A school robotics club needs a radio-controlled swimming robot for a televised pool contest. It is a surface boat that drives itself with two wagging paddles. The club builds one for the season, in school time, and cannot wait for production tooling. Pupils carry it to the pool two at a time, one on each side, race it in short heats and repair it between them.

The boat must swim straight and turn to either side using only its paddles. It will hit pool walls, so a blocked paddle must not break its drive. The driver and the audience must see from the poolside which way it points. Fingers must be kept out of the drive. Anyone at the poolside must be able to cut all power from outside without a tool, and the boat must stop by itself if the radio signal is lost. It must charge without its dry space being opened. The club already has a 40 MHz transmitter, and the boat must work with it.

This is a middle-priced project: bought parts should be ordinary catalogue items, but reliability in a heat matters more than the last saving. Processes and suppliers are open.

| Item | Target or limit |
|---|---|
| Quantity | 1 a year |
| Size while running, paddles moving | 1500 long, 1050 wide, 700 mm high at most |
| Mass, ready to race | 14 kg at most |
| Supply | 12 V, 90 W |
| Running time | 15 minutes |
| Paddle duty | 2 full strokes a second, against 2.5 N m at each paddle's pivot |
| Water | chlorinated pool; electrics dry after a dip to 0.4 m |
| Access to moving drive parts | closed to a 10 mm ball |

## Design

**What a heat asks of the boat**

At 90 W for 15 minutes the boat uses 22.5 Wh. Each paddle meets 2.5 N m, twice a second. A dip to 0.4 m puts up to 4 kPa on the seals. Carried at its 14 kg limit, the boat weighs 137 N. In a bad lift one cross member takes all of that.

**1. One dry barrel between two wet floats**

The paddles should stand far apart, because one working alone must turn the boat. On the stern of a single 330 mm hull they would have a lever of about 150 mm. On floats 780 mm apart they have 390 mm.

The motors could sit in the floats, next to the paddles. That would need two more dry rooms, with shaft seals near the waterline. I keep everything electrical in the barrel and let the tubes flood around closed-cell foam. The dry room is 328 mm across and 469 mm long, about 39 litres, against 14 litres of displacement at the mass limit.

Two ash struts of 25 mm join the floats to the hull. If one carries the whole boat, each end takes 69 N, 245 mm outboard of its clamp. That is 16.9 N m on a section modulus of 1534 mm³, or 11 MPa, which is low for ash: even wet, it bears about 65 MPa in bending.

**2. A thin skin with stiff ends**

The barrel is 0.91 mm aluminium 5052, rolled and welded, and weighs about 1.1 kg. A PVC pipe of that size with a 5 mm wall would weigh about 3.2 kg. A moulded hull would need a mould for one boat.

Thin skin cannot hold a seal, so an ABS ring is bonded into each end. The hatch and bulkhead, both 2.28 mm sheet, close on 3 mm O-rings squeezed by 0.7 mm. The spun bow dome and stern cap are only fairings and may flood.

**3. Crank, cable and tiller**

Rigid rods from hull to paddle would need a bellcrank on each side, open to fingers and knocks. A made-up push-pull cable goes round the corner and keeps its moving core covered. Its price is friction.

A 12 mm crank throw on a 24 mm tiller gives a sweep of 30° each way, since sin 30° = 12/24. The tiller stays within the width of the 68 mm tube.

- At mid-stroke the cable carries 2.5/0.024 = 104 N.
- With friction in the bends I estimate up to 145 N at the crank, to be tested. That is 145 × 0.012 = 1.7 N m.
- The gear motor gives 3 N m at 120 rpm, which is two strokes a second.

The crank swings its rod by asin(12/100) = 6.9°, and the cable's guide allows 8°.

**4. A paddle that lets go**

Limiting motor current protects the motor but not the cable: near dead centre a crank pushes far harder than its torque suggests. A shear pin would end the heat. Instead, eight disc springs press the bronze tiller's two seats onto cone-point screws in the blade carrier. It stays seated to about 3 N m, lets go at about 4, and drops in again when the blade is free.

If friction is high it holds to 5.2 N m. The tiller then sees 5.2/(0.024 × cos 30°) = 250 N. I estimate nearly 350 N at the crank, which is the cable's limit.

A polyurethane buffer meets the carrier at 31°, just beyond the working sweep. The 3 mm polypropylene blades are cut from one sheet, so that they flex alike.

**5. Bearings that spare the gearbox**

At 3 N m the crank pulls 3/0.012 = 250 N, 35 mm behind the aft bearing. With 23 mm between bearings, the aft one carries 250 × 58/23 = 630 N and the fore one 380 N. A 6900 and a 6802 in an aluminium housing take this into the bulkhead. At the 350 N of a dry release they see 880 and 530 N, against static ratings of about 1.2 and 0.8 kN. A lip seal closes the shaft, which lies above the resting waterline.

**6. Fingers**

The cranks work in the wet stern bay. Two identical sheet guards, one below and one above, box them in between bulkhead, strut and strut blocks. The gap is 4 mm at the bulkhead and 2 mm at the strut.

The tillers work in the gaps of the hinge plugs, which alone would let a 10 mm ball in beside each hub. A flat cover would be struck, because the fork's nose swings out to 18 mm behind the hinge. So each plug has a printed cover with a hood that reaches 22.5 mm back.

- The blade's root starts 30 mm behind the hinge and its first screw sits at 38 mm. At 15 and 30 mm they would pass within 2 mm of the fork's path and leave the hood no room.
- With the fork's nose rounded to 5 mm, the hood's 2 mm lip has about 2 mm free on each side, toward the fork and toward the swinging carrier.
- The cover's edges stand 19.7 and 19.9 mm from the hinge, and the tiller's hub has a radius of 11.5 mm. That leaves 19.9 − 11.5 = 8.4 mm at the tiller. Beside the flat of the carrier, 10 mm from the hinge, it is 19.7 − 10 = 9.7 mm at most.
- Under the tiller, though, the disc springs leave a groove 6.8 mm high, into which a 10 mm ball can sink. When it touches the lip, its centre is 19.7 − 5 = 14.7 mm from the hinge, 3.2 mm outside the tiller's rim. It clears that rim if it lies √(5² − 3.2²) = 3.8 mm lower. The groove's floor is 3.0 mm further down, and there the ball needs √(5² − 3.0²) = 4.0 mm to the flat and has 4.2. So the swinging blade can just push it past the lip to the fork.
- A loose ring round the springs, 23 mm across and 6 mm high, would fill the groove and leave the 9.7 mm. The springs are still 6.2 mm high when the tiller lets go.

The cover comes off with four screws, once the blade is unbolted.

**7. Battery, radio and stopping**

A 12 V 7 Ah sealed lead-acid battery holds 84 Wh nominal; half of that still covers a heat. Lithium would be lighter, but I don't want it charged inside a closed hull at a school. At 2.2 kg the battery lies low on the centre line as ballast.

A removable link on the hull cuts all power, and its socket also takes the charger. With both bung plugs out, air enters at the bottom of the bulkhead and leaves at the top, so hydrogen can escape with the hatch shut. A relay drops when the signal is lost.

The 40 MHz receiver needs a long aerial. A whip bent aft gives length within the height limit. The fin ahead of it leans aft and shows the heading.

**Making one boat**

- Laser-cut and bent aluminium: transom, fin, tray, battery stops, guards. Bends have a 2 mm inner radius.
- Laser-cut flat: bulkhead, hatch, blades, lid, gasket, and the tillers, whose bores are then reamed.
- Spun: dome and stern cap.
- Milled ABS plate: both rings.
- Turned and milled: hinge plugs, bearing housings, cranks, crankshafts. Blade carriers are milled; tube caps, fork pins and the aerial's base are turned.
- Nylon powder printing: saddles and strut blocks, which are loaded in several directions.
- Filament printing: clamps, hinge covers and control box.
- Sawn stock: struts, tubes, sleeves, foam, buffers, and the acetal forks, which are then milled.
- Others: the aerial is bent from spring wire; the control board is etched and soldered.
- Bought: motors, bearings, seals, cables, springs, battery, receiver, connectors and fasteners.

**Assembly and service**

1. Rivet the fin to the barrel, fit aerial and link socket, and bond in both rings.
2. Pass the fore strut through its grommets and clamp it to the hatch ring.
3. Build drives, control box, wiring and tray on the bulkhead. Slide this chassis in from the stern onto two dowels.
4. Fit the upper guard, stern cap and aft strut.
5. Build each paddle on its plug, screw on the hinge cover over the carrier's tongue, then bolt on the blade. Feed the cable through the tube and out at its slot, then push the plug home.
6. Bolt on the floats. Run each conduit through the stern cap to its strut block, with bends of 100 mm radius. Pin the rod to the crank with the blade straight at mid-stroke.
7. Fit the lower guard and rivet on the transom.
8. Strap in the battery from the bow; close hatch and dome.

To service the chassis, the battery, the lower guard, the cables' hull ends, floats, aft strut and stern cap come off first. One of the two sleeves bonded to the aft strut must be broken free before the strut slides out. The chassis then comes out in one piece. Keyed plugs part it from the barrel.

**Check against the brief**

- Quantity: met; no piece needs a mould, but the dome and the stern cap each need a spinning mandrel. Whether the season allows that wait isn't shown: the spinner must give a date, and the building hours have to be set against school time.
- Size: met. Length is 1344 mm from tube cap to blade tip, width 938 mm with both blades out at 30°, height about 630 mm to the aerial's tip.
- Mass: estimated at 11 kg against 14; to be weighed.
- Supply: 12 V met; 90 W is 7.5 A, to be measured in water.
- Running time: met on capacity; to be timed.
- Paddle duty: 1.7 N m needed against 3 N m available, on estimated cable friction; to be tested.
- Dip to 0.4 m: to be tested, by a leak test of the closed hull at 5 kPa.
- Chlorinated water: not shown. Bare aluminium meets stainless screws, and stainless screws and springs link the aluminium carriers to bronze tillers; a coating or insulation for these joints must be chosen and tried in pool water.
- 10 mm ball: narrowly missed at the paddles, where the swinging blade can push the ball past the hinge cover's lip, through the groove round the disc springs; to be tested round the crank guards. Before release a ring must fill that groove, which leaves 9.7 mm on the drawn sizes. A print can be 0.3 mm out, so the lip's edge must also reach about 1 mm closer to the hinge. The model still lacks this ring.
- Power cut from outside: met, by the link.
- 40 MHz radio: the receiver is for that band; to be tested with the club's transmitter.
- Charging with the dry space closed: missed; the hatch stays shut, but both bung plugs must come out. Before release, watertight membrane vents must be added that clear the hydrogen with the plugs in; their area has to be worked out for this battery and charger, and they add places to leak-test. The model has only one, an M12 with a 7 mm bore: 0.38 cm², where EN 62485-2 asks 0.47 each for inlet and outlet.
- Repair between heats: to be tested on paddles and cables; missed for work that needs the chassis out. Will the club accept that such a fault ends the boat's day?
- Wall strikes, steering, a visible heading and loss of signal: to be tested.
- Cost: not costed; catalogue prices and outside work have to be added up before anything is ordered.

Weak spots that stay open:

- The drives sit aft, so I expect the boat to float nearly 3° down by the stern, with the blades about three quarters under. A trial afloat must settle the ballast for the bow.
- If the release runs dry, the cable has almost no margin. A stronger cable or softer springs must restore it before the first heat.
- The fore strut crosses the dry room, so two grommets must seal in a dip. The bare ash needs varnish there, on its ends and in its screw holes, to keep water out of the grain.
- The foam gives about 4.5 kg of lift, which may not carry a flooded boat. Its weight under water has to be worked out, and any missing lift added as foam in the barrel.

design.py (build123d, millimetres) builds the pieces and their assembly, and ends with product, the parts list, where each made piece names the folder of its shop programs. Its other words: bodies: what moves as one, the first standing still; joins: how the copies of a body hold; joints: a tree, each at 0 in the pose drawn; loops: pins that close a linkage; couples: gears, screws, belts and cables; cables: drawn only; order: each copy with the way it comes from, and how far; show: about six seconds of the product at work; yearly: how many are made in a year; spec: the ratings, loads, sizes and flows of such a product; drives: what moves each axis; balances: it walks, flies, swims or balances. Part 1 of 3:

FILE: design.py
"""Surface swimmer: a barrel hull between two tube floats, each of which wags a blade at its stern end.

X points to the bow, Y to port. Copies in pairs: -1 is starboard, -2 is port.
"""
from math import acos, asin, cos, degrees, radians, sin, sqrt, tan

from build123d import *


SIDES = (-1, 1)
UP = (Align.CENTER, Align.CENTER, Align.MIN)
DOWN = (Align.CENTER, Align.CENTER, Align.MAX)

# Stock and holes
SKIN, DOME_T, SHEET, BULKHEAD_T = 0.91, 0.76, 1.52, 2.28  # aluminium of barrel and stern; of the dome; of fin and tray; of bulkhead and hatch
BEND_R, LEAD_IN = 2, 0.5
CLEAR = {3: 3.4, 4: 4.5, 5: 5.5, 8: 8.4, 10: 10.2, 12: 12.2, 16: 16.4}
PILOT_D, TAPPING_CLEAR = 2.2, 3.3  # for 2.9 tapping screws
RIVET_D, RIVET_HOLE = 3.2, 3.3
CLINCH_HOLE, SEALED_HOLE = 5.4, 4.3  # for an M4 clinch nut; under the lip of an M4 bonded seal
INSERT_HOLE, INSERT_DEEP = {4: 5, 5: 6}, {4: 10, 5: 12}  # the maker's holes for heat-set inserts, whose knurl stands proud of the body that is drawn
WASHER = {5: (5.3, 10, 1), 10: (10.5, 20, 2)}  # ISO 7089
SEAL_T = 1  # the steel ring of a bonded seal
RUBBER_T, RUBBER_SET = 2, 1.5  # sealing washers, free and squeezed: thick enough to follow the barrel's curve
CORD, GROOVE_W, GROOVE_DEEP = 3, 4, 2.3  # O-rings of hatch and bulkhead, and their grooves

# Hull
HULL_R, LAP_R = 165, 166  # the barrel; the inside of dome and stern cap, which lap over it and its weld
DOME_R, CAP_R = LAP_R + DOME_T, LAP_R + SKIN
AXIS_Z = DOME_R
FLARE_R, FLARE_ANGLE = 10, 40  # the dome's rim leads it on and gives the fingers a hold
KEEL_NOTCH_W, KEEL_NOTCH_DEEP, KEEL_NOTCH_R = 64, 8, 6  # the flare is cut away at the keel, so that ashore the boat lies on the skirt
BARREL_AFT, BARREL_FORE = -175, 276
SEAM_ANGLE = 40  # welded seam, from the top toward port
RING_BED, RING_LAND, RING_FLANGE = 9, 2, 9  # a ring in each end of the barrel: bed of sealant, centring land, flange against the skin's edge
RING_T = RING_BED + RING_LAND + RING_FLANGE
BED_R, BED_LEAD, LAND_R = 162.5, 1, 163.6
KEY_W, NOTCH_W, NOTCH_DEEP = 8, 8.6, 2.3  # a key on the land lies in a notch at each end of the seam
PAD_R, PAD_ROUND, LAP_SCREW_ANGLES = 165.8, 40, [60, 120, -120, -60]  # dome and cap bear on a pad under each screw
RING_BORE_R, RING_STEP_R, LUG_FROM, LUG_W, LUG_CORNER = 146, 153, 124, 64, 8
RING_AFT, HATCH_X, BULKHEAD_FORE = BARREL_FORE - RING_BED - RING_LAND, BARREL_FORE + RING_FLANGE, BARREL_AFT - RING_FLANGE
BULKHEAD_AFT = BULKHEAD_FORE - BULKHEAD_T
DOME_SCREW_X, CAP_SCREW_X = BARREL_FORE + RING_FLANGE / 2, BARREL_AFT - RING_FLANGE / 2
COUNTERBORE_D, COUNTERBORE_DEEP = 11.113, 8
COVER_R, SEAL_R = 164.5, 150.5  # hatch and bulkhead; the groove stretches a 290 O-ring 2.4%, so that it stays in
COVER_SCREW_R, COVER_SCREWS, COVER_SCREW_START = 158, 12, 15
VENT_AT, VENT_THREAD, VENT_LONG = (-38, 128), 12, 12
BUNG_SPOTS = [(0, s * 131) for s in SIDES]  # the drain, and a second bung at the top that airs the hull while it is charged
BUNG_THREAD, BUNG_LONG, BUNG_FLAT, BUNG_PLAY, BUNG_FLANGE_D, BUNG_FLANGE = 20, 12, 8.5, 0.15, 30, 3  # the socket; its flat keeps it from turning
BUNG_BORE, BUNG_HEAD_D, BUNG_HEAD, BUNG_GRIP = 14, 22, 3, (20, 4, 13)  # the plug
DOME_SKIRT, DOME_KNUCKLE_R, DOME_KNUCKLE_ANGLE, DOME_VENT = 24, 45, 72, 6
DOME_CROWN_R = DOME_KNUCKLE_R + (DOME_R - DOME_KNUCKLE_R) / cos(radians(DOME_KNUCKLE_ANGLE))
DOME_DEEP = DOME_SKIRT + DOME_CROWN_R - (DOME_CROWN_R - DOME_KNUCKLE_R) * sin(radians(DOME_KNUCKLE_ANGLE))
DOME_DRAIN_X = HATCH_X + 1
STERN_X, CAP_LONG, CAP_SKIRT = -340, 172, 18
CAP_END_R, CAP_CORNER_R, CAP_LIP_R = 150, 4, 130
CAP_CUT_AFT, CAP_CUT_FORE = 60, 120  # the cap is open below a rake, this far under the axis
TRANSOM_R, TRANSOM_DROP, TRANSOM_LIP, TRANSOM_LIP_W = 146, 5, 12, 240
TRANSOM_RIVET_R, TRANSOM_RIVET_ANGLES = 138, [5, 47.5, 90, 132.5, 175]

# Fin, aerial and power link; heights from the top of the hull
FIN_AFT, FIN_FORE = -103, 35
FIN_BELLY, FIN_SHOULDER, FIN_TIP, FIN_HOLLOW = (57, 90), (30, 165), (-168, 220), (-98, 115)
FIN_TIP_R, FIN_ROOT = 2, 14
FIN_TABS = [(-103, -61, 1), (-55, -13, -1), (-7, 35, 1)]  # from, to, side
FIN_TAB_W, FIN_TAB_SLOPE, FIN_RIVET_END = 22, 4.5, 9
FIN_RIVETS = [(x, s * FIN_TAB_SLOPE) for a, b, s in FIN_TABS for x in (a + FIN_RIVET_END, b - FIN_RIVET_END)]
FIN_CORNER_Z = (HULL_R + SHEET / 2) / cos(radians(FIN_TAB_SLOPE))
FIN_TANGENT = (BEND_R + SHEET / 2) * tan(radians(90 - FIN_TAB_SLOPE) / 2)
AERIAL_X, AERIAL_D = -153, 1.5
AERIAL_SUNK, AERIAL_RISE, AERIAL_R, AERIAL_ANGLE, AERIAL_TAIL = 18, 55, 210, 52, 120
BASE_D, BASE_FLANGE, BASE_HIGH, BASE_TIP_D, BASE_THREAD, BASE_SHANK = 14, 3, 12, 6, 8, 10
BASE_RELIEF_D, BASE_RELIEF, BASE_CHAMFER, BASE_BORE = 6.3, 2, 0.9, 1.6
GUARD_D, GUARD_LONG = 4, 30
SPLICE_D, SPLICE_LONG = 3.4, 14
POWER_LINK_X, POWER_LINK_ANGLE, SOCKET_THREAD = 22, -10, 16

# Struts, saddles and floats
STRUT_X, STRUT_D, STRUT_LONG = 245, 25, 890
STRUT_SINK_D = 14  # countersink of the saddle screws
GROMMET_HOLE = 30
SLEEVE_D, SLEEVE_WALL, SLEEVE_FROM, SLEEVE_LONG, SLEEVE_HOLE = 32, 3.4, 153, 57, 33
CLAMP_LONG, CLAMP_W, CLAMP_PITCH, CLAMP_GAP, CLAMP_CORNER = 54, 18, 38, 1, 4
CLAMP_HIGH = RING_AFT - STRUT_X
BLOCK_HIGH, BLOCK_LONG, BLOCK_WEB = STRUT_X + BULKHEAD_AFT, 64, 11
TOE_W, TOE_T = 8, 10  # a toe widens the block's foot inboard, so that its screws lie inside the stern ring
WING_W, WING_T, WING_SCREW_Z, WING_SCREW_IN = 17, 9, 24, 11  # two wings on the block's inboard face carry the crank guards
FORE_CLAMP_Y = 135.5
TUBE_D, TUBE_WALL, TUBE_Y, TUBE_DROP = 68, 1.5, 390, 65  # BS EN 12200 rainwater pipe
TUBE_Z = AXIS_Z - TUBE_DROP
TUBE_AFT, TUBE_FORE = -745, 445
TUBE_CAP_D, TUBE_CAP_LONG, TUBE_CAP_END, TUBE_CAP_R, TUBE_CAP_BORE, TUBE_CAP_LEAD = 74, 26, 4, 5, 68.2, 0.8
ENTRY_X, ENTRY_LONG, ENTRY_W, ENTRY_ANGLE = -302, 80, 18, 57  # a slot, inboard of the top, passes the made-up push-pull cable
TUBE_DRAIN_D = 6  # under the slot; the tubes are not sealed: closed-cell foam keeps them afloat
FOAM_D, FOAM_BORE, FOAM_LONG, AFT_FOAM_X, AFT_FOAM_LONG = TUBE_D - 2 * TUBE_WALL - 0.4, 40, 700, -350, 279
SADDLE_LONG, SADDLE_W, SADDLE_TOP, SADDLE_CORNER, SADDLE_TAIL = 40, 44, 59, 4, 26
BAND_W, BAND_T, BAND_SEAT_R, BAND_SEAT_Z, TUNNEL_HIGH = 12, 0.7, 30, 7, 1.8

# Paddles; x from the hinge, y inboard
HINGE_X, SWEEP, STOP_ANGLE = -740, 30, 31
BLADE_ROOT, BLADE_LONG, BLADE_ROOT_H, BLADE_TIP_H, BLADE_T, BLADE_CORNER = -30, 125, 87, 180, 3, 3  # the root swings clear of the hinge cover
BLADE_SCREWS = [-38 - 16 * k for k in range(3)]
PIN_D, PIN_LONG, PIN_SEAT = 8, 60, 7.938  # ISO 2338, pressed into the plug: one for the hinge, one for the stop buffer
BUSH_BORE, BUSH_OD, BUSH_LONG, BUSH_FLANGE, BUSH_T = 8.06, 10, 5.5, 15, 1  # the bore as it is after pressing in
HUB_R, HUB_FORE, HUB_AFT, HUB_HIGH, HUB_LEAD = 14, 9.5, -10, 30, 0.3
TONGUE_T, TONGUE_END, TONGUE_FILLET, NECK_ANGLE = 5, -79, 4.9, 20
TILLER_T, TILLER_HUB_R, TILLER_W, TILLER_END_R, TILLER_FILLET = 6.35, 11.5, 9, 6, 3
TILLER_BUSH_OD, TILLER_BUSH_BORE, TILLER_BUSH_LONG, PIVOT_BUSH_LONG = 7, 5.04, 8, 6
BUFFER_D, BUFFER_LONG = 10, 31.8  # polyurethane tube 10 x 8, 98 Shore A; its pin stands within the hub's reach and backs it
STOP_X = (HUB_FORE + BUFFER_D / 2) / cos(radians(STOP_ANGLE))
COLLAR_D, COLLAR_LONG = 72, 5
PLUG_D = TUBE_D - 2 * TUBE_WALL - 0.3  # turned to suit the bore of the pipe at hand
PLUG_GAP, PLUG_FLOOR, PLUG_SCREW_XS, PLUG_PILOT_DEEP = 32.4, 84, (28, 97), 14
PLUG_AFT = TUBE_AFT - HINGE_X - COLLAR_LONG
PLUG_NOTCH, PLUG_LEAD, PLUG_BORE, PLUG_BORE_Y = 7.938, 1, 32, -10

# Hinge cover: a plate on the plug's aft face, with a window for the blade carrier and a hood over the fork's path
HOOD_PLATE, HOOD_WALL, HOOD_SCREW_Y, HOOD_SCREW_Z = 3, 2, 13, 25
HOOD_OUTSIDE = [(PLUG_AFT, 12.5), (-15.5, 12.5), (-16.5, 10.8), (-22.5, 14.4), (-22.5, 33.5), (PLUG_AFT, 33.5)]
HOOD_INSIDE = [(PLUG_AFT, -19), (-15.5, -19), (-15.5, 12.5), (-20.5, 15.5), (-20.5, 31.5), (PLUG_AFT, 31.5)]
HOOD_KEY = (4, 11, 31)  # it reaches into the plug's gap, outboard of the hub

# Overload release. The tiller turns on the hinge pin in a slot of the blade carrier, and disc springs press its two seats onto cone-point screws.
# It stays seated to 3 N m, lets go at about 4 N m (5.2 if dry), and drops in again by itself once the blade is free
DISC_OD, DISC_ID, DISC_T, DISC_FREE, DISC_FITTED, DISCS = 16, 8.2, 0.6, 1.05, 0.85, 8  # DIN 2093 B 16: 256 N as fitted, 324 N as the tiller lets go
DETENT_THREAD, DETENT_LONG, DETENT_TIP, DETENT_SEAT = 5, 10, 1.25, 2.4  # ISO 4027; the mouth of its 90 degree seat
DETENTS = [(0, s * 9) for s in SIDES]
SLOT_FLOOR, SLOT_BOTTOM = -TILLER_HUB_R - 0.5, -TILLER_T / 2 - DISCS * DISC_FITTED
SLOT_TOP = SLOT_BOTTOM + DISCS * DISC_FREE + TILLER_T + 0.1  # the springs go in slack; the screws then set them

# Drives; z runs aft from the gearbox's face
THROW = 12
TILLER_R = THROW / sin(radians(SWEEP))
DRIVE_Y, DRIVE_DROP = 23, 20
DRIVE_Z = AXIS_Z - DRIVE_DROP
MOTOR_D, GEAR_LONG, CAN_LONG, SHAFT_D, SHAFT_FLAT, SHAFT_LONG, FLAT_LONG = 42, 43, 67, 10, 4, 20, 15
BOSS_D, BOSS_HIGH, MOTOR_PCD, MOTOR_DEEP, MOTOR_TAG = 25, 2.5, 35, 8, 14
HOUSING_D, HOUSING_LONG, NOSE_D, NOSE_LONG, NOSE_HOLE = 44, 34.5, 24, 10, 24.2
PILOT_BORE, PILOT_DEEP, MID_BORE, THROAT_D, ACCESS_D = 25.05, 3, 22.5, 17, 9
NOSE_CORD, NOSE_GROOVE_W, NOSE_GROOVE_DEEP = 1.5, 2, 1.15
FORE_BEARING, FORE_BEARING_Z = (15, 24, 5), 4  # 6802: bore, outside, width
AFT_BEARING, AFT_BEARING_Z, AFT_FLOAT = (10, 22, 6), 26.5, 0.5  # 6900; it floats in its seat
LIP_SEAL_D, LIP_SEAL_W = 19, 7  # DIN 3760
SPRING_OD, SPRING_ID, SPRING_T = 23.6, 19.6, 0.3  # a wave washer on the gearbox's boss holds the fore bearing against its shoulder
SOCKET_D, SOCKET_FROM, SOCKET_TO, SHOULDER_DS, SHOULDER_LONG = 20, 3, 21.5, (17.5, 13), 1  # the crankshaft's end that takes the motor's shaft
SET_SCREW, SET_SCREW_Z = 5, 15
MAGNET_D, MAGNET_T, MAGNET_HOLE, MAGNET_DEEP = 3, 2, 3.1, 2.2
HALL_THREAD, HALL_REACH, HALL_TAIL = 5, 10.5, 8
CRANK_D, CRANK_T, CRANK_BORE, CRANK_THREAD, CRANK_Z = 34, 13, 10.02, 5, HOUSING_LONG + NOSE_LONG + 1
LOCK_ANGLE = 40  # from the crank's pin to its set screw, which a driver reaches through the open underside of the stern cap
BALL_D, BALL_W, EYE_D, EYE_W, EYE_REACH, EYE_THREAD, EYE_NECK, EYE_HEX = 11.11, 8, 16, 6, 27, 11, 9, 4  # M5 rod end
MOTOR_X = BULKHEAD_FORE + HOUSING_LONG
PIN_X = MOTOR_X - CRANK_Z - CRANK_T - 2 * WASHER[5][2] - BALL_W / 2

# Push-pull cables. At each end the rod slides in a guide that swivels 8 degrees either way, so it is loaded only along its length
CONDUIT_D, CORE_D, CABLE_BEND_R, CABLE_HOLE = 8.5, 2.4, 100, 20
END_THREAD, END_THREAD_LONG, END_NOSE_D, END_NOSE, END_FLATS, END_HEX, END_GLAND_D, END_GLAND = 10, 19, 8.8, 23, 14, 5, 11, 15  # from the fitting's shoulder
SWIVEL_Z, SWIVEL_D, GUIDE_D, GUIDE_LONG = 22, 7.6, 6.6, 42
CRANK_SWING, TILLER_SWING = 100, 88  # from the swivel to the pin at mid-stroke; the crank uses 6.9 degrees, which leaves 1.9 mm for the block's place
ROD_D, ROD_TAIL, ROD_SHORT, ROD_THREAD = 5, 14, 17, 15  # a rod runs from ROD_TAIL beyond the swivel to ROD_SHORT before its pin
END_REACH = SWIVEL_Z + TILLER_SWING
END_Y = DRIVE_Y + SWIVEL_Z + CRANK_SWING
BLOCK_Y = END_Y - BLOCK_WEB  # its inboard face
AFT_CLAMP_Y = BLOCK_Y + CLAMP_W / 2
CRANK_LAG = degrees(asin(THROW / 2 / CRANK_SWING))  # outboard of straight down, at mid-stroke
ROD_Y = 22.4  # the cable's line, inboard of the hinge
DIVE_ANGLE = 45 + degrees(asin(((TUBE_DROP - DRIVE_DROP) / CABLE_BEND_R - 1) / sqrt(2)))
FORK_W, FORK_HIGH, FORK_GAP, FORK_NOSE, FORK_THROAT, FORK_BACK, FORK_NOSE_R = 12.7, 15.875, 8.2, 6, 14, 26, 5
FORK_PIN_D, FORK_PIN_HEAD_D, FORK_PIN_HEAD, FORK_PIN_GRIP, FORK_PIN_LONG, FORK_PIN_LEAD, FORK_HOLE = 4.96, 7.5, 1.5, 16.1, 18.5, 0.4, 5
CLIP_GROOVE_D, CLIP_T, CLIP_GROOVE_W = 4, 0.7, 0.75  # DIN 6799 4

# Crank guards; heights from the hull's axis
PAN_DROP, PAN_LIP, PAN_DRAIN_D = 45, 12, 4
PAN_GAP, PAN_STRUT_GAP, PAN_BLOCK_GAP, PAN_RELIEF = 4, 2, 0.5, 1  # to the bulkhead, the strut and the blocks: too narrow for a finger
PAN_AFT, PAN_FORE, PAN_Y = CLAMP_GAP / 2 - STRUT_X - SKIN, BULKHEAD_AFT - PAN_GAP, BLOCK_Y - 2 * PAN_BLOCK_GAP
PAN_SCREWS = [(s * (BLOCK_Y - WING_SCREW_IN), -WING_SCREW_Z) for s in SIDES]
PAN_DRAINS = [(PAN_AFT + 12, k * 80) for k in (-1, 0, 1)]

# Chassis; heights from the hull's axis
TRAY_Z, TRAY_W, TRAY_TAB, TRAY_RIM, RIM_GAP = -119, 104, 22, 16, 8
GUSSET_BOTTOM, GUSSET_TOP, GUSSET_LONG, GUSSET_EAR_Y = TRAY_Z + 6, -45, 110, 76  # each rim rises aft to a gusset, whose ear is screwed to the bulkhead
TRAY_WINDOWS, WINDOW_CORNER = [(-125, 70, 72), (0, 80, 72), (145, 100, 44)], 10  # x, long, wide
TRAY_FORE = RING_AFT - 2  # the tray slides on two dowels, so that the bulkhead seats first
TRAY_SCREWS = [(s * (GUSSET_EAR_Y - 9), z) for s in SIDES for z in (GUSSET_BOTTOM + 8, GUSSET_TOP - 8)]
DOWEL_D, DOWEL_LONG, DOWEL_SEAT, DOWEL_HOLE = 6, 30, 6.1, 6.5
DOWEL_SPOTS = [(s * 20, TRAY_Z - 14) for s in SIDES]
TAB_HOLES = [(y, z - (DOWEL_HOLE - DOWEL_D) / 2) for y, z in DOWEL_SPOTS]
FLOOR_Z = AXIS_Z + TRAY_Z + SHEET
BATTERY_X, BATTERY = 145, (151, 65, 94)  # 12 V 7 Ah case
BATTERY_TAB_X, BATTERY_TAB_Y, BATTERY_TAB_HIGH = 64, 22, 6
STRAP_X, STRAP_W, STRAP_T, STRAP_SLOT = (105, 175), 20, 1.5, (24, 4)
STOP_LEG, STOP_W, STOP_PLAY, STOP_HOLES = 20, 40, 0.5, [(13, s * 12) for s in SIDES]
FUSE_AT, PROBE_AT = (250, 5), (-60, 0)
EAR_T = 3
CLIP_BASE, CLIP_BASE_T, CLIP_BORE, CLIP_LONG, CLIP_AXIS = 12, 1.5, 7, 8, 5
LOOM_X, LOOM_PLUG, LOOM_PITCH, AERIAL_PLUG, AERIAL_PLUG_Y = 180, (15, 20.5, 8.6), 6, (10, 6, 4), 30  # each half of the keyed plugs between chassis and barrel

# Control box and board; x across the hull, y up
BOX_Z, BOX_LONG, BOX_W, BOX_HIGH, BOX_WALL, BOX_CORNER = AXIS_Z + 68, 156, 96, 35, 2, 5
BOX_EARS = [(sx * 84, sy * 25) for sx in SIDES for sy in SIDES]
BOX_EAR_D, BOX_EAR_T, BOX_BOSS_D, BOX_PILOT_D, BOX_GROMMET_HOLE = 12, 9, 8, 2.3, 12
LID_SCREWS = [(sx * (BOX_LONG / 2 - BOX_CORNER), sy * (BOX_W / 2 - BOX_CORNER)) for sx in SIDES for sy in SIDES]
LID_T, GASKET_T, GASKET_W = 3, 1.5, 4  # the gasket is drawn as cut; the lid's screws squeeze it to 1.2
BOX_INLETS, BOX_AERIAL_X, BOX_INLET_Z = (-50, -23, 5, 56), 56, 15
BOARD_AT, BOARD_LONG, BOARD_W, BOARD_T, BOARD_Z, BOARD_CORNER = (-12, 9), 110, 70, 1.6, 11, 2
BOARD_HOLES = [(sx * 51, sy * 31) for sx in SIDES for sy in SIDES]
BOARD_HOLE_D = 3.2
RECEIVER_AT, RECEIVER = (60, 5), (24, 44, 12)
POWER_PITCH, POWER_Y = 5, -22.5  # XT30
SIGNAL_X, SIGNAL_PITCH, SIGNAL_YS = 49.5, 2, {"receiver": 16, "port": 4, "starboard": -7, "bilge": -17}


# ---------------------------------------------------------------- places

def polar(r, angle):
    return r * cos(radians(angle)), r * sin(radians(angle))


def radial(x, angle, r):
    """On the hull at x, at an angle from its top toward port, with z outward; the origin is on the hull's axis."""
    return Location((x, 0, 0), (-angle, 0, 0)) * Pos(0, 0, r)


def across(x, z=AXIS_Z):
    """A frame across the hull: x to port, y up, z to the bow."""
    return Plane((x, 0, z), x_dir=(0, 1, 0), z_dir=(1, 0, 0)).location


def rim(z, angle, r):
    """radial() for a piece that is built in an across() frame."""
    return across(0, 0).inverse() * radial(z, angle, r)


def facing_aft(x, y, z=AXIS_Z):
    """x up, y to port, z aft."""
    return Plane((x, y, z), x_dir=(0, 0, 1), z_dir=(-1, 0, 0)).location


def guide(end, pin, swivel_axis):
    """At the swivel of a cable's end, with z toward the pin that its rod works and y along that pin."""
    swivel = (end * Pos(0, 0, SWIVEL_Z)).position
    return Plane(swivel, x_dir=Vector(swivel_axis).cross(pin - swivel), z_dir=pin - swivel).location


FLIP = Rot(180, 0, 0)
HULL = Pos(0, 0, AXIS_Z)
BOW = Plane((RING_AFT + DOME_DEEP, 0, AXIS_Z), x_dir=(0, -1, 0), z_dir=(-1, 0, 0)).location
PANS = [HULL * Rot(turn, 0, 0) for turn in (0, 180)]
HATCH_RING, STERN_RING = across(RING_AFT), across(BULKHEAD_FORE + RING_T) * Rot(0, 180, 0)
BOX = across(BULKHEAD_FORE, BOX_Z)
BOARD = BOX * Pos(*BOARD_AT, BOARD_Z)
HINGES = [Location((HINGE_X, s * TUBE_Y, TUBE_Z), (90 + 90 * s, 0, 0)) for s in SIDES]
TUBES = [Location((0, s * TUBE_Y, TUBE_Z), (s * ENTRY_ANGLE, 0, 0)) for s in SIDES]
BLOCKS = [Plane((-STRUT_X, s * AFT_CLAMP_Y, AXIS_Z), x_dir=(0, 0, -s), z_dir=(1, 0, 0)).location for s in SIDES]
MOTORS = [facing_aft(MOTOR_X, s * DRIVE_Y, DRIVE_Z) for s in SIDES]
SHAFTS = [motor * Rot(0, 0, 180 - s * CRANK_LAG) for motor, s in zip(MOTORS, SIDES)]  # x toward the crank's pin
CRANK_PINS = [(shaft * Pos(THROW, 0, MOTOR_X - PIN_X)).position for shaft in SHAFTS]
TILLER_PINS = [Vector(HINGE_X, s * (TUBE_Y - TILLER_R), TUBE_Z) for s in SIDES]
HULL_ENDS = [Plane((PIN_X, s * END_Y, DRIVE_Z), x_dir=(1, 0, 0), z_dir=(0, -s, 0)).location for s in SIDES]
PLUG_ENDS = [facing_aft(HINGE_X + END_REACH, s * (TUBE_Y - ROD_Y), TUBE_Z) for s in SIDES]
HULL_GUIDES = [guide(end, pin, (1, 0, 0)) for end, pin in zip(HULL_ENDS, CRANK_PINS)]
PLUG_GUIDES = [guide(end, pin, (0, 0, 1)) for end, pin in zip(PLUG_ENDS, TILLER_PINS)]
SADDLES = [Pos(x, s * TUBE_Y, TUBE_Z) for x in (-STRUT_X, STRUT_X) for s in SIDES]
COVER_SPOTS = [polar(COVER_SCREW_R, COVER_SCREW_START + 360 * k / COVER_SCREWS) for k in range(COVER_SCREWS)]
MOTOR_SPOTS = [polar(MOTOR_PCD / 2, 45 + 90 * k) for k in range(4)]
NOSE_SPOTS = [(s * DRIVE_Y, -DRIVE_DROP) for s in SIDES]
DRIVE_SPOTS = [(x + dx, y + dy) for x, y in NOSE_SPOTS for dx, dy in MOTOR_SPOTS]
FORE_CLAMP_SPOTS = [(s * FORE_CLAMP_Y, t * CLAMP_PITCH / 2) for s in SIDES for t in SIDES]
AFT_CLAMP_SPOTS = [(s * AFT_CLAMP_Y, t * CLAMP_PITCH / 2) for s in SIDES for t in SIDES]
FOOT_SPOTS = [(s * (AFT_CLAMP_Y - TOE_W / 2), t * CLAMP_PITCH / 2) for s in SIDES for t in SIDES]
BOX_SPOTS = [(x, y + BOX_Z - AXIS_Z) for x, y in BOX_EARS]
TRANSOM_SPOTS = [polar(TRANSOM_RIVET_R, a) for a in TRANSOM_RIVET_ANGLES]
DOME_HOLES = [BOW.inverse() * HULL * radial(x, a, DOME_R) for x, a in [*[(DOME_SCREW_X, a) for a in LAP_SCREW_ANGLES], (DOME_DRAIN_X, 180)]]
CAP_HOLES = [rim(CAP_SCREW_X - STERN_X, a, CAP_R) for a in LAP_SCREW_ANGLES]
CAP_STRUT_HOLES = [rim(-STRUT_X - STERN_X, s * 90, CAP_R) for s in SIDES]
CAP_CABLE_HOLES = [Pos(0, -DRIVE_DROP) * rim(PIN_X - STERN_X, s * 90, CAP_R) for s in SIDES]
RING_INSERTS = [rim(RING_T - RING_FLANGE / 2, a, PAD_R) for a in LAP_SCREW_ANGLES]
STRUT_HOLES = [Pos(0, s * TUBE_Y, STRUT_D / 2) for s in SIDES]
PLUG_SCREWS = [Rot(turn, 0, 0) * Pos(x, 0, TUBE_D / 2) for turn in (0, 180) for x in PLUG_SCREW_XS]
HOOD_SCREWS = [Location((PLUG_AFT - HOOD_PLATE, sy * HOOD_SCREW_Y, sz * HOOD_SCREW_Z), (0, -90, 0)) for sy in SIDES for sz in SIDES]
SOCKET_SIDES = [Pos(0, 0, SET_SCREW_Z) * Rot(0, s * 90, 0) for s in SIDES]  # z out across a drive's axis, toward -x and +x
CRANK_LOCK = Rot(0, 0, LOCK_ANGLE) * Pos(0, 0, CRANK_T / 2) * Rot(0, 90, 0)  # z out along the crank's set screw
STRAP_SLOTS = [(x, s * (BATTERY[1] + STRAP_SLOT[1]) / 2) for x in STRAP_X for s in SIDES]
STOPS = [Location((BATTERY_X + s * (BATTERY[0] / 2 + STOP_PLAY), 0, FLOOR_Z), (0, 0, 90 - 90 * s)) for s in SIDES]
STOP_SPOTS = [tuple((stop * Pos(*p)).position)[:2] for stop in STOPS for p in STOP_HOLES]
RIM_CLIPS = [Plane((x, s * (TRAY_W / 2 + BEND_R + SHEET), AXIS_Z + TRAY_Z + TRAY_RIM - CLIP_BASE / 2), x_dir=(-1, 0, 0), z_dir=(0, s, 0)).location
             for x, s in ((140, -1), (-110, -1), (-125, 1))]
BARREL_HOLES = [  # x, angle, diameter; none lies under water
    *[(x, a, RIVET_HOLE) for x, a in FIN_RIVETS],
    *[(STRUT_X, s * 90, GROMMET_HOLE) for s in SIDES],
    (AERIAL_X, 0, CLEAR[BASE_THREAD]),
    (POWER_LINK_X, POWER_LINK_ANGLE, CLEAR[SOCKET_THREAD]),
]


def tube_holes(side):
    """Places and diameters in a side tube, which is built with its slot on top."""
    upright = Rot(-side * ENTRY_ANGLE, 0, 0)
    return [*[(upright * Pos(HINGE_X, 0) * place, TAPPING_CLEAR) for place in PLUG_SCREWS], (upright * FLIP * Pos(ENTRY_X, 0, TUBE_D / 2), TUBE_DRAIN_D)]


# ---------------------------------------------------------------- outlines

def folded(points, thickness=SHEET):
    """The section of bent sheet, from the corners of its middle line."""
    with BuildSketch(mode=Mode.PRIVATE) as section:
        with BuildLine():
            FilletPolyline(*points, radius=BEND_R + thickness / 2)
        trace(line_width=thickness)
    return section.sketch


def dome_line(inset):
    """The dome's meridian as r, z from the vent to the rim: crown, knuckle, skirt, flare. Its apex is at z = 0."""
    crown, knuckle = Vector(0, DOME_CROWN_R), Vector(DOME_R - DOME_KNUCKLE_R, DOME_DEEP - DOME_SKIRT)
    flare = Vector(DOME_R + FLARE_R, DOME_DEEP - (FLARE_R + DOME_T) * sin(radians(FLARE_ANGLE)))
    on = lambda centre, r, angle: centre + Vector(*polar(r - inset, -angle))
    vent = degrees(acos(DOME_VENT / 2 / (DOME_CROWN_R - inset)))
    with BuildLine(mode=Mode.PRIVATE) as line:
        ThreePointArc(*[on(crown, DOME_CROWN_R, a) for a in (vent, (vent + DOME_KNUCKLE_ANGLE) / 2, DOME_KNUCKLE_ANGLE)])
        ThreePointArc(*[on(knuckle, DOME_KNUCKLE_R, a) for a in (DOME_KNUCKLE_ANGLE, DOME_KNUCKLE_ANGLE / 2, 0)])
        Line((DOME_R - inset, knuckle.Y), (DOME_R - inset, flare.Y))
        ThreePointArc(*[on(flare, -FLARE_R, a) for a in (0, FLARE_ANGLE / 2, FLARE_ANGLE)])
    return line.wire()


def cap_line(inset):
    """The stern cap's meridian as r, z from the lip to the rim: lip, corner, shoulder, skirt."""
    corner = Vector(CAP_END_R - CAP_CORNER_R, CAP_CORNER_R)
    run, fall = CAP_LONG - CAP_SKIRT - CAP_CORNER_R, CAP_R - CAP_END_R
    shoulder_r = CAP_CORNER_R + (run ** 2 + fall ** 2) / (2 * fall)
    shoulder = Vector(CAP_R - shoulder_r, CAP_LONG - CAP_SKIRT)
    slope = (corner - shoulder).get_angle(Vector(1, 0))
    on = lambda centre, r, angle: centre + Vector(*polar(r - inset, -angle))
    with BuildLine(mode=Mode.PRIVATE) as line:
        Line((CAP_LIP_R, inset), (corner.X, inset))
        ThreePointArc(*[on(corner, CAP_CORNER_R, a) for a in (90, 45, slope)])
        ThreePointArc(*[on(shoulder, shoulder_r, a) for a in (slope, slope / 2, 0)])
        Line((CAP_R - inset, shoulder.Y), (CAP_R - inset, CAP_LONG))
    return line.wire()


def spun_wall(meridian, thickness):
    outside, inside = meridian(0), meridian(thickness)
    with BuildSketch(mode=Mode.PRIVATE) as wall:
        with BuildLine():
            add([outside, inside])
            Line(outside @ 0, inside @ 0)
            Line(outside @ 1, inside @ 1)
        make_face()
    return wall.sketch


def fin_outline():
    """The fin above its tabs, as x and height over the hull's axis."""
    at = lambda x, high: (x, HULL_R + high)
    foot = FIN_CORNER_Z + FIN_TANGENT
    with BuildSketch(mode=Mode.PRIVATE) as fin:
        with BuildLine():
            Polyline(at(FIN_AFT, FIN_ROOT), (FIN_AFT, foot), (FIN_FORE, foot), at(FIN_FORE, FIN_ROOT))
            belly = ThreePointArc(at(FIN_FORE, FIN_ROOT), at(*FIN_BELLY), at(*FIN_SHOULDER))
            TangentArc(belly @ 1, at(*FIN_TIP), tangent=belly % 1)
            back = Line(at(FIN_AFT, FIN_ROOT), at(*FIN_HOLLOW))
            TangentArc(back @ 1, at(*FIN_TIP), tangent=back % 1)
        make_face()
        fillet(fin.vertices().sort_by(Axis.X)[0], FIN_TIP_R)
        gaps = [((a[1] + b[0]) / 2, foot, b[0] - a[1]) for a, b in zip(FIN_TABS, FIN_TABS[1:])]
        for x, z, wide in gaps:  # reliefs between the tabs
            with Locations((x, z)):
                Circle(wide / 2, mode=Mode.SUBTRACT)
    return fin.sketch


def keel_notch():
    """From below, with the dome's rim on y = 0."""
    with BuildSketch(mode=Mode.PRIVATE) as notch:
        RectangleRounded(KEEL_NOTCH_W, 2 * KEEL_NOTCH_DEEP, KEEL_NOTCH_R)
    return notch.sketch


def transom_outline():
    with BuildSketch(mode=Mode.PRIVATE) as plate:
        Circle(TRANSOM_R)
        with Locations((0, BEND_R + SKIN - TRANSOM_DROP)):
            Rectangle(3 * TRANSOM_R, 2 * TRANSOM_R, align=(Align.CENTER, Align.MAX), mode=Mode.SUBTRACT)
        fillet(plate.vertices(), 3)
        with Locations(*TRANSOM_SPOTS):
            Circle(RIVET_HOLE / 2, mode=Mode.SUBTRACT)
    return plate.sketch


def ring_opening(r, lugs):
    """Round; the hatch ring has a lug behind each strut clamp and one for the tray's dowels."""
    with BuildSketch(mode=Mode.PRIVATE) as opening:
        Circle(r)
        if lugs:
            with PolarLocations(LUG_FROM, 3, start_angle=180, angular_range=270):
                Rectangle(HULL_R - LUG_FROM, LUG_W, align=(Align.MIN, Align.CENTER), mode=Mode.SUBTRACT)
            fillet(opening.vertices(), LUG_CORNER)
    return opening.sketch


def ring_land(key_angle):
    with BuildSketch(mode=Mode.PRIVATE) as land:
        Circle(LAND_R)
        Rectangle(KEY_W, HULL_R, rotation=-key_angle, align=(Align.CENTER, Align.MIN))
        Circle(HULL_R, mode=Mode.INTERSECT)
    return land.sketch


def ring_flange():
    with BuildSketch(mode=Mode.PRIVATE) as flange:
        Circle(HULL_R)
        with Locations(*[polar(PAD_R - PAD_ROUND, 90 - a) for a in LAP_SCREW_ANGLES]):
            Circle(PAD_ROUND)
    return flange.sketch


def entry_slot():
    with BuildSketch(mode=Mode.PRIVATE) as slot, Locations((ENTRY_X, 0)):
        SlotOverall(ENTRY_LONG, ENTRY_W)
    return slot.sketch


def band_outline(grow):
    """Round the tube and over the seat in a saddle's tunnel."""
    angle = 90 - degrees(acos((TUBE_D / 2 - BAND_SEAT_R) / BAND_SEAT_Z))
    (y0, z0), (y1, z1) = polar(TUBE_D / 2 + grow, angle), polar(BAND_SEAT_R + grow, angle)
    with BuildSketch(mode=Mode.PRIVATE) as loop:
        with BuildLine():
            ThreePointArc((-y0, z0), (0, -TUBE_D / 2 - grow), (y0, z0))
            Line((y0, z0), (y1, z1 + BAND_SEAT_Z))
            ThreePointArc((y1, z1 + BAND_SEAT_Z), (0, BAND_SEAT_Z + BAND_SEAT_R + grow), (-y1, z1 + BAND_SEAT_Z))
            Line((-y1, z1 + BAND_SEAT_Z), (-y0, z0))
        make_face()
    return loop.sketch


def carrier_outline():
    """Hub and tongue seen along the hinge. The tongue lies outboard of the blade, out of the tiller's way."""
    near, far = -BLADE_T / 2, -BLADE_T / 2 - TONGUE_T
    on_hub = lambda x, side: (x, side * sqrt(HUB_R ** 2 - x ** 2))
    neck = polar(HUB_R, -90 - NECK_ANGLE)
    root = neck[0] - (far - neck[1]) / tan(radians(NECK_ANGLE))
    with BuildSketch(mode=Mode.PRIVATE) as outline:
        with BuildLine():
            FilletPolyline(on_hub(HUB_AFT, 1), (HUB_AFT, near), (TONGUE_END, near), radius=TONGUE_FILLET)
            Line((TONGUE_END, near), (TONGUE_END, far))
            FilletPolyline((TONGUE_END, far), (root, far), neck, radius=TONGUE_FILLET)
            ThreePointArc(neck, on_hub(0, -1), on_hub(HUB_FORE, -1))
            Line(on_hub(HUB_FORE, -1), on_hub(HUB_FORE, 1))
            ThreePointArc(on_hub(HUB_FORE, 1), on_hub(0, 1), on_hub(HUB_AFT, 1))
        make_face()
        fillet(outline.vertices().group_by(Axis.X)[0], 1)
    return outline.sketch


def tiller_outline():
    with BuildSketch(mode=Mode.PRIVATE) as outline:
        Circle(TILLER_HUB_R)
        Rectangle(TILLER_W, TILLER_R, align=(Align.CENTER, Align.MIN))
        with Locations((0, TILLER_R)):
            Circle(TILLER_END_R)
        fillet([v for v in outline.vertices() if abs(abs(v.X) - TILLER_W / 2) < 0.01], TILLER_FILLET)
    return outline.sketch


def bung_section(play):
    with BuildSketch(mode=Mode.PRIVATE) as section:
        Circle(BUNG_THREAD / 2 + play)
        with Locations((BUNG_FLAT + play, 0)):
            Rectangle(BUNG_THREAD, BUNG_THREAD, align=(Align.MIN, Align.CENTER), mode=Mode.SUBTRACT)
    return section.sketch


def gusset_corners():
    """As x and z, above the tray's rim."""
    return [(BULKHEAD_FORE + RIM_GAP, TRAY_Z + TRAY_RIM), (BULKHEAD_FORE + GUSSET_LONG, TRAY_Z + TRAY_RIM), (BULKHEAD_FORE + RIM_GAP, GUSSET_TOP)]


def tray_openings():
    with BuildSketch(mode=Mode.PRIVATE) as holes:
        with Locations(*STRAP_SLOTS):
            RectangleRounded(*STRAP_SLOT, 1)
        with Locations(FUSE_AT, PROBE_AT, *STOP_SPOTS):
            Circle(CLEAR[3] / 2)
        for x, long, wide in TRAY_WINDOWS:
            with Locations((x, 0)):
                RectangleRounded(long, wide, WINDOW_CORNER)
    return holes.sketch


# ---------------------------------------------------------------- hull

def make_barrel():
    with BuildPart() as barrel:
        with BuildSketch(Plane.YZ.offset(BARREL_AFT)):
            Circle(HULL_R)
            Circle(HULL_R - SKIN, mode=Mode.SUBTRACT)
        extrude(amount=BARREL_FORE - BARREL_AFT)
        for x, angle, d in BARREL_HOLES:
            with Locations(radial(x, angle, HULL_R)):
                Hole(d / 2, 5)
        with Locations(*[radial(x, SEAM_ANGLE, HULL_R) for x in (BARREL_AFT, BARREL_FORE)]):
            Box(2 * NOTCH_DEEP, NOTCH_W, 5, mode=Mode.SUBTRACT)
    return barrel.part


def make_bow_dome():
    with BuildPart() as dome:
        revolve(Plane.XZ * spun_wall(dome_line, DOME_T), Axis.Z)
        extrude(Plane.XZ.offset(DOME_R) * Pos(0, DOME_DEEP) * keel_notch(), amount=FLARE_R, both=True, mode=Mode.SUBTRACT)
        with Locations(*DOME_HOLES):
            Hole(CLEAR[4] / 2, 3)
    return dome.part


def make_stern_cap():
    with BuildPart() as cap:
        revolve(Plane.XZ * spun_wall(cap_line, SKIN), Axis.Z)
        with BuildSketch(Plane.YZ):
            Polygon((-CAP_CUT_AFT, 0), (-CAP_CUT_FORE, CAP_LONG), (-2 * CAP_R, CAP_LONG), (-2 * CAP_R, 0), align=None)
        extrude(amount=2 * CAP_R, both=True, mode=Mode.SUBTRACT)
        with Locations(*CAP_HOLES):
            Hole(CLEAR[4] / 2, 3)
        with Locations(*CAP_CABLE_HOLES):
            Hole(CABLE_HOLE / 2, 10)
        with Locations(*CAP_STRUT_HOLES):
            Hole(SLEEVE_HOLE / 2, 10)
        with Locations(*TRANSOM_SPOTS):
            Hole(RIVET_HOLE / 2, 2)
    return cap.part


def make_transom():
    with BuildPart() as transom:
        extrude(transom_outline(), amount=SKIN)
        y = SKIN / 2 - TRANSOM_DROP  # a lip stiffens the straight edge
        extrude(Plane.YZ * folded([(0, SKIN / 2), (y, SKIN / 2), (y, TRANSOM_LIP)], SKIN), amount=TRANSOM_LIP_W / 2, both=True)
    return transom.part


def make_fin():
    with BuildPart() as fin:
        extrude(Plane.XZ * fin_outline(), amount=SHEET / 2, both=True)
        out, down = polar(FIN_TAB_W, -FIN_TAB_SLOPE)
        for aft, fore, side in FIN_TABS:
            tab = folded([(0, HULL_R + FIN_ROOT), (0, FIN_CORNER_Z), (side * out, FIN_CORNER_Z + down)])
            extrude(Plane.YZ.offset(aft) * tab, amount=fore - aft, dir=(1, 0, 0))
        with Locations(*[radial(x, a, HULL_R) for x, a in FIN_RIVETS]):
            Hole(RIVET_HOLE / 2, 3)
    return fin.part


def make_bulkhead():
    """It carries the whole chassis, and is screwed to the stern ring on an O-ring. Every screw through it inside the O-ring has a bonded seal."""
    with BuildPart() as bulkhead:
        Cylinder(COVER_R, BULKHEAD_T, align=UP)
        for spots, d in ((COVER_SPOTS, CLEAR[4]), (DRIVE_SPOTS + FOOT_SPOTS + BOX_SPOTS + TRAY_SCREWS, SEALED_HOLE),
                         (NOSE_SPOTS, NOSE_HOLE), ([VENT_AT], CLEAR[VENT_THREAD])):
            with Locations(*spots):
                Hole(d / 2)
        with BuildSketch(), Locations(*BUNG_SPOTS):
            add(bung_section(BUNG_PLAY))
        extrude(amount=BULKHEAD_T, mode=Mode.SUBTRACT)
    return bulkhead.part


def ring_body(key_angle, lugs):
    """z runs from the end that goes into the barrel to the seal's face."""
    with BuildPart() as ring:
        Cylinder(BED_R, RING_BED, align=UP)
        chamfer(ring.edges().group_by(Axis.Z)[0], BED_LEAD)
        extrude(Pos(0, 0, RING_BED) * ring_land(key_angle), amount=RING_LAND, dir=(0, 0, 1))
        extrude(Pos(0, 0, RING_T) * ring_flange(), amount=RING_FLANGE, dir=(0, 0, -1))
        extrude(ring_opening(RING_BORE_R, lugs), amount=RING_T, dir=(0, 0, 1), mode=Mode.SUBTRACT)
        extrude(ring_opening(RING_STEP_R, lugs), amount=RING_T - RING_FLANGE, dir=(0, 0, 1), mode=Mode.SUBTRACT)
        with BuildSketch(Plane.XY.offset(RING_T)):
            Circle(SEAL_R + GROOVE_W / 2)
            Circle(SEAL_R - GROOVE_W / 2, mode=Mode.SUBTRACT)
        extrude(amount=-GROOVE_DEEP, mode=Mode.SUBTRACT)
        with Locations(*[(x, y, RING_T) for x, y in COVER_SPOTS], *RING_INSERTS):  # blind, and outside the seal
            Hole(INSERT_HOLE[4] / 2, INSERT_DEEP[4])
    return ring.part


def make_stern_ring():
    return ring_body(-SEAM_ANGLE, lugs=False)


def make_hatch_ring():
    body = ring_body(SEAM_ANGLE, lugs=True)
    with BuildPart() as ring:
        add(body)
        with Locations(*[(x, y, RING_T) for x, y in FORE_CLAMP_SPOTS]):  # inside the seal
            CounterBoreHole(CLEAR[5] / 2, COUNTERBORE_D / 2, COUNTERBORE_DEEP)
        with Locations(*DOWEL_SPOTS):
            Hole(DOWEL_SEAT / 2, DOWEL_LONG / 2)
    return ring.part


def make_hatch():
    with BuildPart() as hatch:
        Cylinder(COVER_R, BULKHEAD_T, align=UP)
        with Locations(*COVER_SPOTS):
            Hole(CLEAR[4] / 2)
    return hatch.part


def make_aerial_base():
    with BuildPart() as base:
        with BuildSketch(Plane.XZ):
            r, neck = BASE_THREAD / 2, BASE_RELIEF_D / 2
            Polygon((0, -BASE_SHANK), (r - BASE_CHAMFER, -BASE_SHANK), (r, BASE_CHAMFER - BASE_SHANK), (r, -BASE_RELIEF), (neck, -BASE_RELIEF), (neck, 0),
                    (BASE_D / 2, 0), (BASE_D / 2, BASE_FLANGE), (BASE_TIP_D / 2, BASE_HIGH), (0, BASE_HIGH), align=None)
        revolve(axis=Axis.Z)
        Hole(BASE_BORE / 2)
    return base.part


def aerial_line():
    with BuildLine(Plane.XZ, mode=Mode.PRIVATE) as line:
        rise = Line((0, -AERIAL_SUNK), (0, AERIAL_RISE))
        bow = JernArc(rise @ 1, rise % 1, AERIAL_R, AERIAL_ANGLE)
        Line(bow @ 1, bow @ 1 + (bow % 1) * AERIAL_TAIL)
    return line.wire()


def make_aerial():
    path = aerial_line()
    with BuildPart() as aerial:
        with BuildSketch(Plane(path @ 0, z_dir=path % 0)):
            Circle(AERIAL_D / 2)
        sweep(path=path)
    return aerial.part


# ---------------------------------------------------------------- struts and floats

def make_strut():
    with BuildPart() as strut:
        Cylinder(STRUT_D / 2, STRUT_LONG, rotation=(90, 0, 0))
        with Locations(*STRUT_HOLES):
            CounterSinkHole(CLEAR[5] / 2, STRUT_SINK_D / 2, counter_sink_angle=90)
    return strut.part


def make_pipe(d, wall, long):
    with BuildPart() as pipe:
        Cylinder(d / 2, long, align=UP)
        Hole(d / 2 - wall)
    return pipe.part


def make_strut_sleeve():
    return make_pipe(SLEEVE_D, SLEEVE_WALL, SLEEVE_LONG)


def clamp_half(long, high):
    """Half of a split clamp: its origin is on the strut's axis, its back at z = high."""
    with BuildPart() as half:
        with BuildSketch(Plane.XY.offset(CLAMP_GAP / 2)):
            RectangleRounded(long, CLAMP_W, CLAMP_CORNER)
        extrude(amount=high - CLAMP_GAP / 2)
        Cylinder(STRUT_D / 2, CLAMP_W, rotation=(90, 0, 0), mode=Mode.SUBTRACT)
    return half.part


def make_strut_clamp():
    half = clamp_half(CLAMP_LONG, CLAMP_HIGH)
    with BuildPart() as clamp:
        add(half)
        with GridLocations(CLAMP_PITCH, 0, 2, 1):
            Hole(CLEAR[5] / 2)
    return clamp.part


def make_strut_block():
    """It holds the aft strut off the bulkhead and anchors a push-pull cable; with a socket for the cable's hexagon at each end, it fits either side."""
    half = clamp_half(BLOCK_LONG, BLOCK_HIGH)
    with BuildPart() as block:
        add(half)
        with BuildSketch(Plane.XY.offset(BLOCK_HIGH)), Locations((0, -TOE_W / 2)):
            RectangleRounded(BLOCK_LONG, CLAMP_W + TOE_W, CLAMP_CORNER / 2)
        extrude(amount=-TOE_T)
        with BuildSketch(Plane.XY.offset(CLAMP_GAP / 2)):
            with Locations((0, -WING_W / 2)):
                RectangleRounded(BLOCK_LONG, CLAMP_W + WING_W, CLAMP_CORNER / 2)
            Rectangle(STRUT_D + 2 * PAN_STRUT_GAP, BLOCK_LONG, mode=Mode.SUBTRACT)
        extrude(amount=WING_T)
        for y, z, d in ((0, CLAMP_GAP / 2, 5), (-TOE_W / 2, BLOCK_HIGH, 4)):
            with Locations((0, y, z)), GridLocations(CLAMP_PITCH, 0, 2, 1):
                Hole(INSERT_HOLE[d] / 2, INSERT_DEEP[d] + 2)
        with Locations((0, -CLAMP_W / 2 - WING_SCREW_IN, CLAMP_GAP / 2)), GridLocations(2 * WING_SCREW_Z, 0, 2, 1):
            Hole(INSERT_HOLE[4] / 2, WING_T)
        shoulder = Plane((0, BLOCK_WEB - CLAMP_W / 2, STRUT_X + PIN_X), x_dir=(0, 0, 1), z_dir=(0, 1, 0))
        with BuildSketch(shoulder), GridLocations(0, 2 * DRIVE_DROP, 1, 2):
            RegularPolygon(END_FLATS / 2 + 0.25, 6, major_radius=False)
        extrude(amount=CLAMP_W, mode=Mode.SUBTRACT)
        with Locations(shoulder), GridLocations(0, 2 * DRIVE_DROP, 1, 2):
            Hole(END_THREAD / 2 + 0.25)
    return block.part


def saddle_body(tail):
    """Its origin is on the tube's axis."""
    with BuildPart() as saddle:
        with BuildSketch(Plane.XY.offset(TUBE_D / 4)):
            RectangleRounded(SADDLE_LONG, SADDLE_W, SADDLE_CORNER)
        extrude(amount=SADDLE_TOP - TUBE_D / 4)
        if tail:
            with BuildPart():
                with Locations(Location((SADDLE_CORNER - SADDLE_LONG / 2, 0, 0), (0, -90, 0))):
                    Cone(TUBE_DROP - STRUT_D / 2, TUBE_D / 2 + 2.5, SADDLE_TAIL + SADDLE_CORNER, align=UP)
                Box(4 * SADDLE_LONG, SADDLE_W - 2 * SADDLE_CORNER, SADDLE_TOP, align=UP, mode=Mode.INTERSECT)
        Cylinder(TUBE_D / 2, 4 * SADDLE_LONG, rotation=(0, 90, 0), mode=Mode.SUBTRACT)
        with Locations((0, 0, TUBE_DROP)):
            Cylinder(STRUT_D / 2, SADDLE_W, rotation=(90, 0, 0), mode=Mode.SUBTRACT)
        with BuildSketch(Plane.YZ), Locations((0, BAND_SEAT_Z)):  # tunnel for the band clamp
            Circle(BAND_SEAT_R + TUNNEL_HIGH)
            Circle(BAND_SEAT_R, mode=Mode.SUBTRACT)
        extrude(amount=BAND_W / 2 + 0.5, both=True, mode=Mode.SUBTRACT)
        with Locations((0, 0, TUBE_DROP - STRUT_D / 2)):
            Hole(INSERT_HOLE[5] / 2, INSERT_DEEP[5])
    return saddle.part


def make_fore_saddle():
    return saddle_body(tail=False)


def make_aft_saddle():
    return saddle_body(tail=True)


def make_starboard_tube():
    with BuildPart() as tube:
        with BuildSketch(Plane.YZ.offset(TUBE_AFT)):
            Circle(TUBE_D / 2)
            Circle(TUBE_D / 2 - TUBE_WALL, mode=Mode.SUBTRACT)
        extrude(amount=TUBE_FORE - TUBE_AFT)
        extrude(entry_slot(), amount=TUBE_D, dir=(0, 0, 1), mode=Mode.SUBTRACT)
        for place, d in tube_holes(-1):
            with Locations(place):
                Hole(d / 2, 5)
    return tube.part


def make_port_tube():
    return mirror(make_starboard_tube(), Plane.XZ)

def make_tube_cap():
    with BuildPart() as cap:
        with Locations((0, 0, TUBE_CAP_END)):
            Cylinder(TUBE_CAP_D / 2, TUBE_CAP_LONG, align=DOWN)
        fillet(cap.edges().group_by(Axis.Z)[-1], TUBE_CAP_R)
        Cylinder(TUBE_CAP_BORE / 2, TUBE_CAP_LONG, align=DOWN, mode=Mode.SUBTRACT)
        chamfer(cap.edges().group_by(Axis.Z)[0].sort_by(SortBy.RADIUS)[0], TUBE_CAP_LEAD)
    return cap.part


def make_foam_core():
    with BuildPart() as core:
        Cylinder(FOAM_D / 2, FOAM_LONG, align=DOWN)
        Hole(FOAM_BORE / 2)
    return core.part


def make_grooved_core():
    """The push-pull cable's end passes along its groove."""
    with BuildPart() as core:
        with BuildSketch(Plane.YZ):
            Circle(FOAM_D / 2)
            with Locations((0, ROD_Y - ENTRY_W / 2)):
                Rectangle(ENTRY_W, FOAM_D, align=(Align.CENTER, Align.MIN), mode=Mode.SUBTRACT)
        extrude(amount=-AFT_FOAM_LONG)
    return core.part


# ---------------------------------------------------------------- paddles

def make_hinge_plug():
    with BuildPart() as plug:
        with BuildSketch():
            r, shoulder = PLUG_D / 2, PLUG_AFT + COLLAR_LONG
            Polygon((PLUG_AFT, 0), (END_REACH, 0), (END_REACH, r - PLUG_LEAD), (END_REACH - PLUG_LEAD, r), (shoulder, r), (shoulder, COLLAR_D / 2), (PLUG_AFT, COLLAR_D / 2), align=None)
        revolve(axis=Axis.X)
        with BuildSketch(Plane.YZ.offset(PLUG_FLOOR)):
            Rectangle(2 * COLLAR_D, PLUG_GAP)
        extrude(amount=PLUG_AFT - PLUG_FLOOR, mode=Mode.SUBTRACT)
        with Locations((0, 0), (STOP_X, 0)):
            Hole(PIN_SEAT / 2)
        with Locations(*PLUG_SCREWS):
            Hole(PILOT_D / 2, PLUG_PILOT_DEEP + TUBE_WALL)
        with Locations(*HOOD_SCREWS):
            Hole(PILOT_D / 2, PLUG_PILOT_DEEP)
        with Locations((0, TILLER_R - PLUG_NOTCH / 2)):  # the tiller's pin goes in through this notch
            Box(PLUG_NOTCH, PLUG_D, COLLAR_D, align=(Align.CENTER, Align.MIN, Align.CENTER), mode=Mode.SUBTRACT)
        with Locations(Location((END_REACH, ROD_Y, 0), (0, 90, 0))):
            Hole(END_THREAD / 2, END_REACH - PLUG_FLOOR)  # M10 x 1 for the cable's end fitting
        with Locations(Location((END_REACH, PLUG_BORE_Y, 0), (0, 90, 0))):
            Hole(PLUG_BORE / 2, END_REACH - PLUG_FLOOR)  # lightens the stern
    return plug.part


def make_hinge_cover():
    """It narrows the way to the tiller's arm and the fork; to keep a 10 mm ball out while the blade swings, a ring must still fill the groove round the disc springs. It goes on over the carrier's tongue, before the blade."""
    with BuildPart() as cover:
        with Locations(Location((PLUG_AFT - HOOD_PLATE, 0, 0), (0, 90, 0))):
            Cylinder(COLLAR_D / 2, HOOD_PLATE, align=UP)
        with BuildSketch():
            Polygon(*HOOD_OUTSIDE, align=None)
        extrude(amount=PLUG_GAP / 2 + HOOD_WALL, both=True)
        with BuildSketch():
            Polygon(*HOOD_INSIDE, align=None)
        extrude(amount=PLUG_GAP / 2, both=True, mode=Mode.SUBTRACT)
        with Locations((*HOOD_INSIDE[0], 0)):
            Box(*HOOD_KEY, align=(Align.MIN, Align.MAX, Align.CENTER))
        with Locations(*HOOD_SCREWS):
            Hole(TAPPING_CLEAR / 2, HOOD_PLATE)
    return cover.part


def make_stop_buffer():
    return make_pipe(BUFFER_D, (BUFFER_D - PIN_D) / 2, BUFFER_LONG)


def make_blade_carrier():
    with BuildPart() as carrier:
        extrude(carrier_outline(), amount=HUB_HIGH / 2, both=True)
        Hole(BUSH_OD / 2)  # H7, for the bushes
        chamfer(carrier.edges().filter_by(GeomType.CIRCLE).filter_by(lambda e: round(2 * e.radius, 2) == BUSH_OD), HUB_LEAD)
        with Locations((SLOT_FLOOR, 0, SLOT_BOTTOM)):
            Box(2 * HUB_R, 3 * HUB_R, SLOT_TOP - SLOT_BOTTOM, align=(Align.MIN, Align.CENTER, Align.MIN), mode=Mode.SUBTRACT)
        with Locations(*[(x, y, HUB_HIGH / 2) for x, y in DETENTS]):
            Hole(DETENT_THREAD / 2, HUB_HIGH / 2)  # M5
        with Locations(*[Location((x, 0, 0), (90, 0, 0)) for x in BLADE_SCREWS]):
            Hole(CLEAR[5] / 2)
    return carrier.part


def make_tiller():
    with BuildPart() as tiller:
        extrude(tiller_outline(), amount=TILLER_T / 2, both=True)
        for y, d in ((0, BUSH_OD), (TILLER_R, TILLER_BUSH_OD)):  # both H7, for the bushes
            with Locations((0, y, TILLER_T / 2)):
                CounterSinkHole(d / 2, d / 2 + HUB_LEAD, counter_sink_angle=90)
        with Locations(*[(x, y, TILLER_T / 2) for x, y in DETENTS]):
            Cone(0, DETENT_SEAT / 2, DETENT_SEAT / 2, align=DOWN, mode=Mode.SUBTRACT)
    return tiller.part


def make_paddle_blade():
    with BuildPart() as blade:
        with BuildSketch() as outline:
            tip = BLADE_ROOT - BLADE_LONG
            Polygon((BLADE_ROOT, BLADE_ROOT_H / 2), (tip, BLADE_TIP_H / 2), (tip, -BLADE_TIP_H / 2), (BLADE_ROOT, -BLADE_ROOT_H / 2), align=None)
            fillet(outline.vertices(), BLADE_CORNER)
        extrude(amount=BLADE_T)
        with Locations(*[(x, 0) for x in BLADE_SCREWS]):
            Hole(CLEAR[5] / 2)
    return blade.part


# ---------------------------------------------------------------- drives and chassis

def make_fork():
    with BuildPart() as fork:
        with Locations(((FORK_BACK - FORK_NOSE) / 2, 0, 0)):
            Box(FORK_BACK + FORK_NOSE, FORK_W, FORK_HIGH)
        fillet(fork.edges().filter_by(Axis.Z).group_by(Axis.X)[0], FORK_NOSE_R)  # clears the hinge cover's lip
        with Locations((FORK_THROAT, 0, 0)):
            Box(FORK_BACK, FORK_W, FORK_GAP, align=(Align.MAX, Align.CENTER, Align.CENTER), mode=Mode.SUBTRACT)
        with Locations(Location((FORK_BACK, 0, 0), (0, 90, 0))):
            Hole(ROD_D / 2, FORK_BACK - FORK_THROAT)  # M5 for the cable's rod
        Hole(FORK_HOLE / 2)
    return fork.part
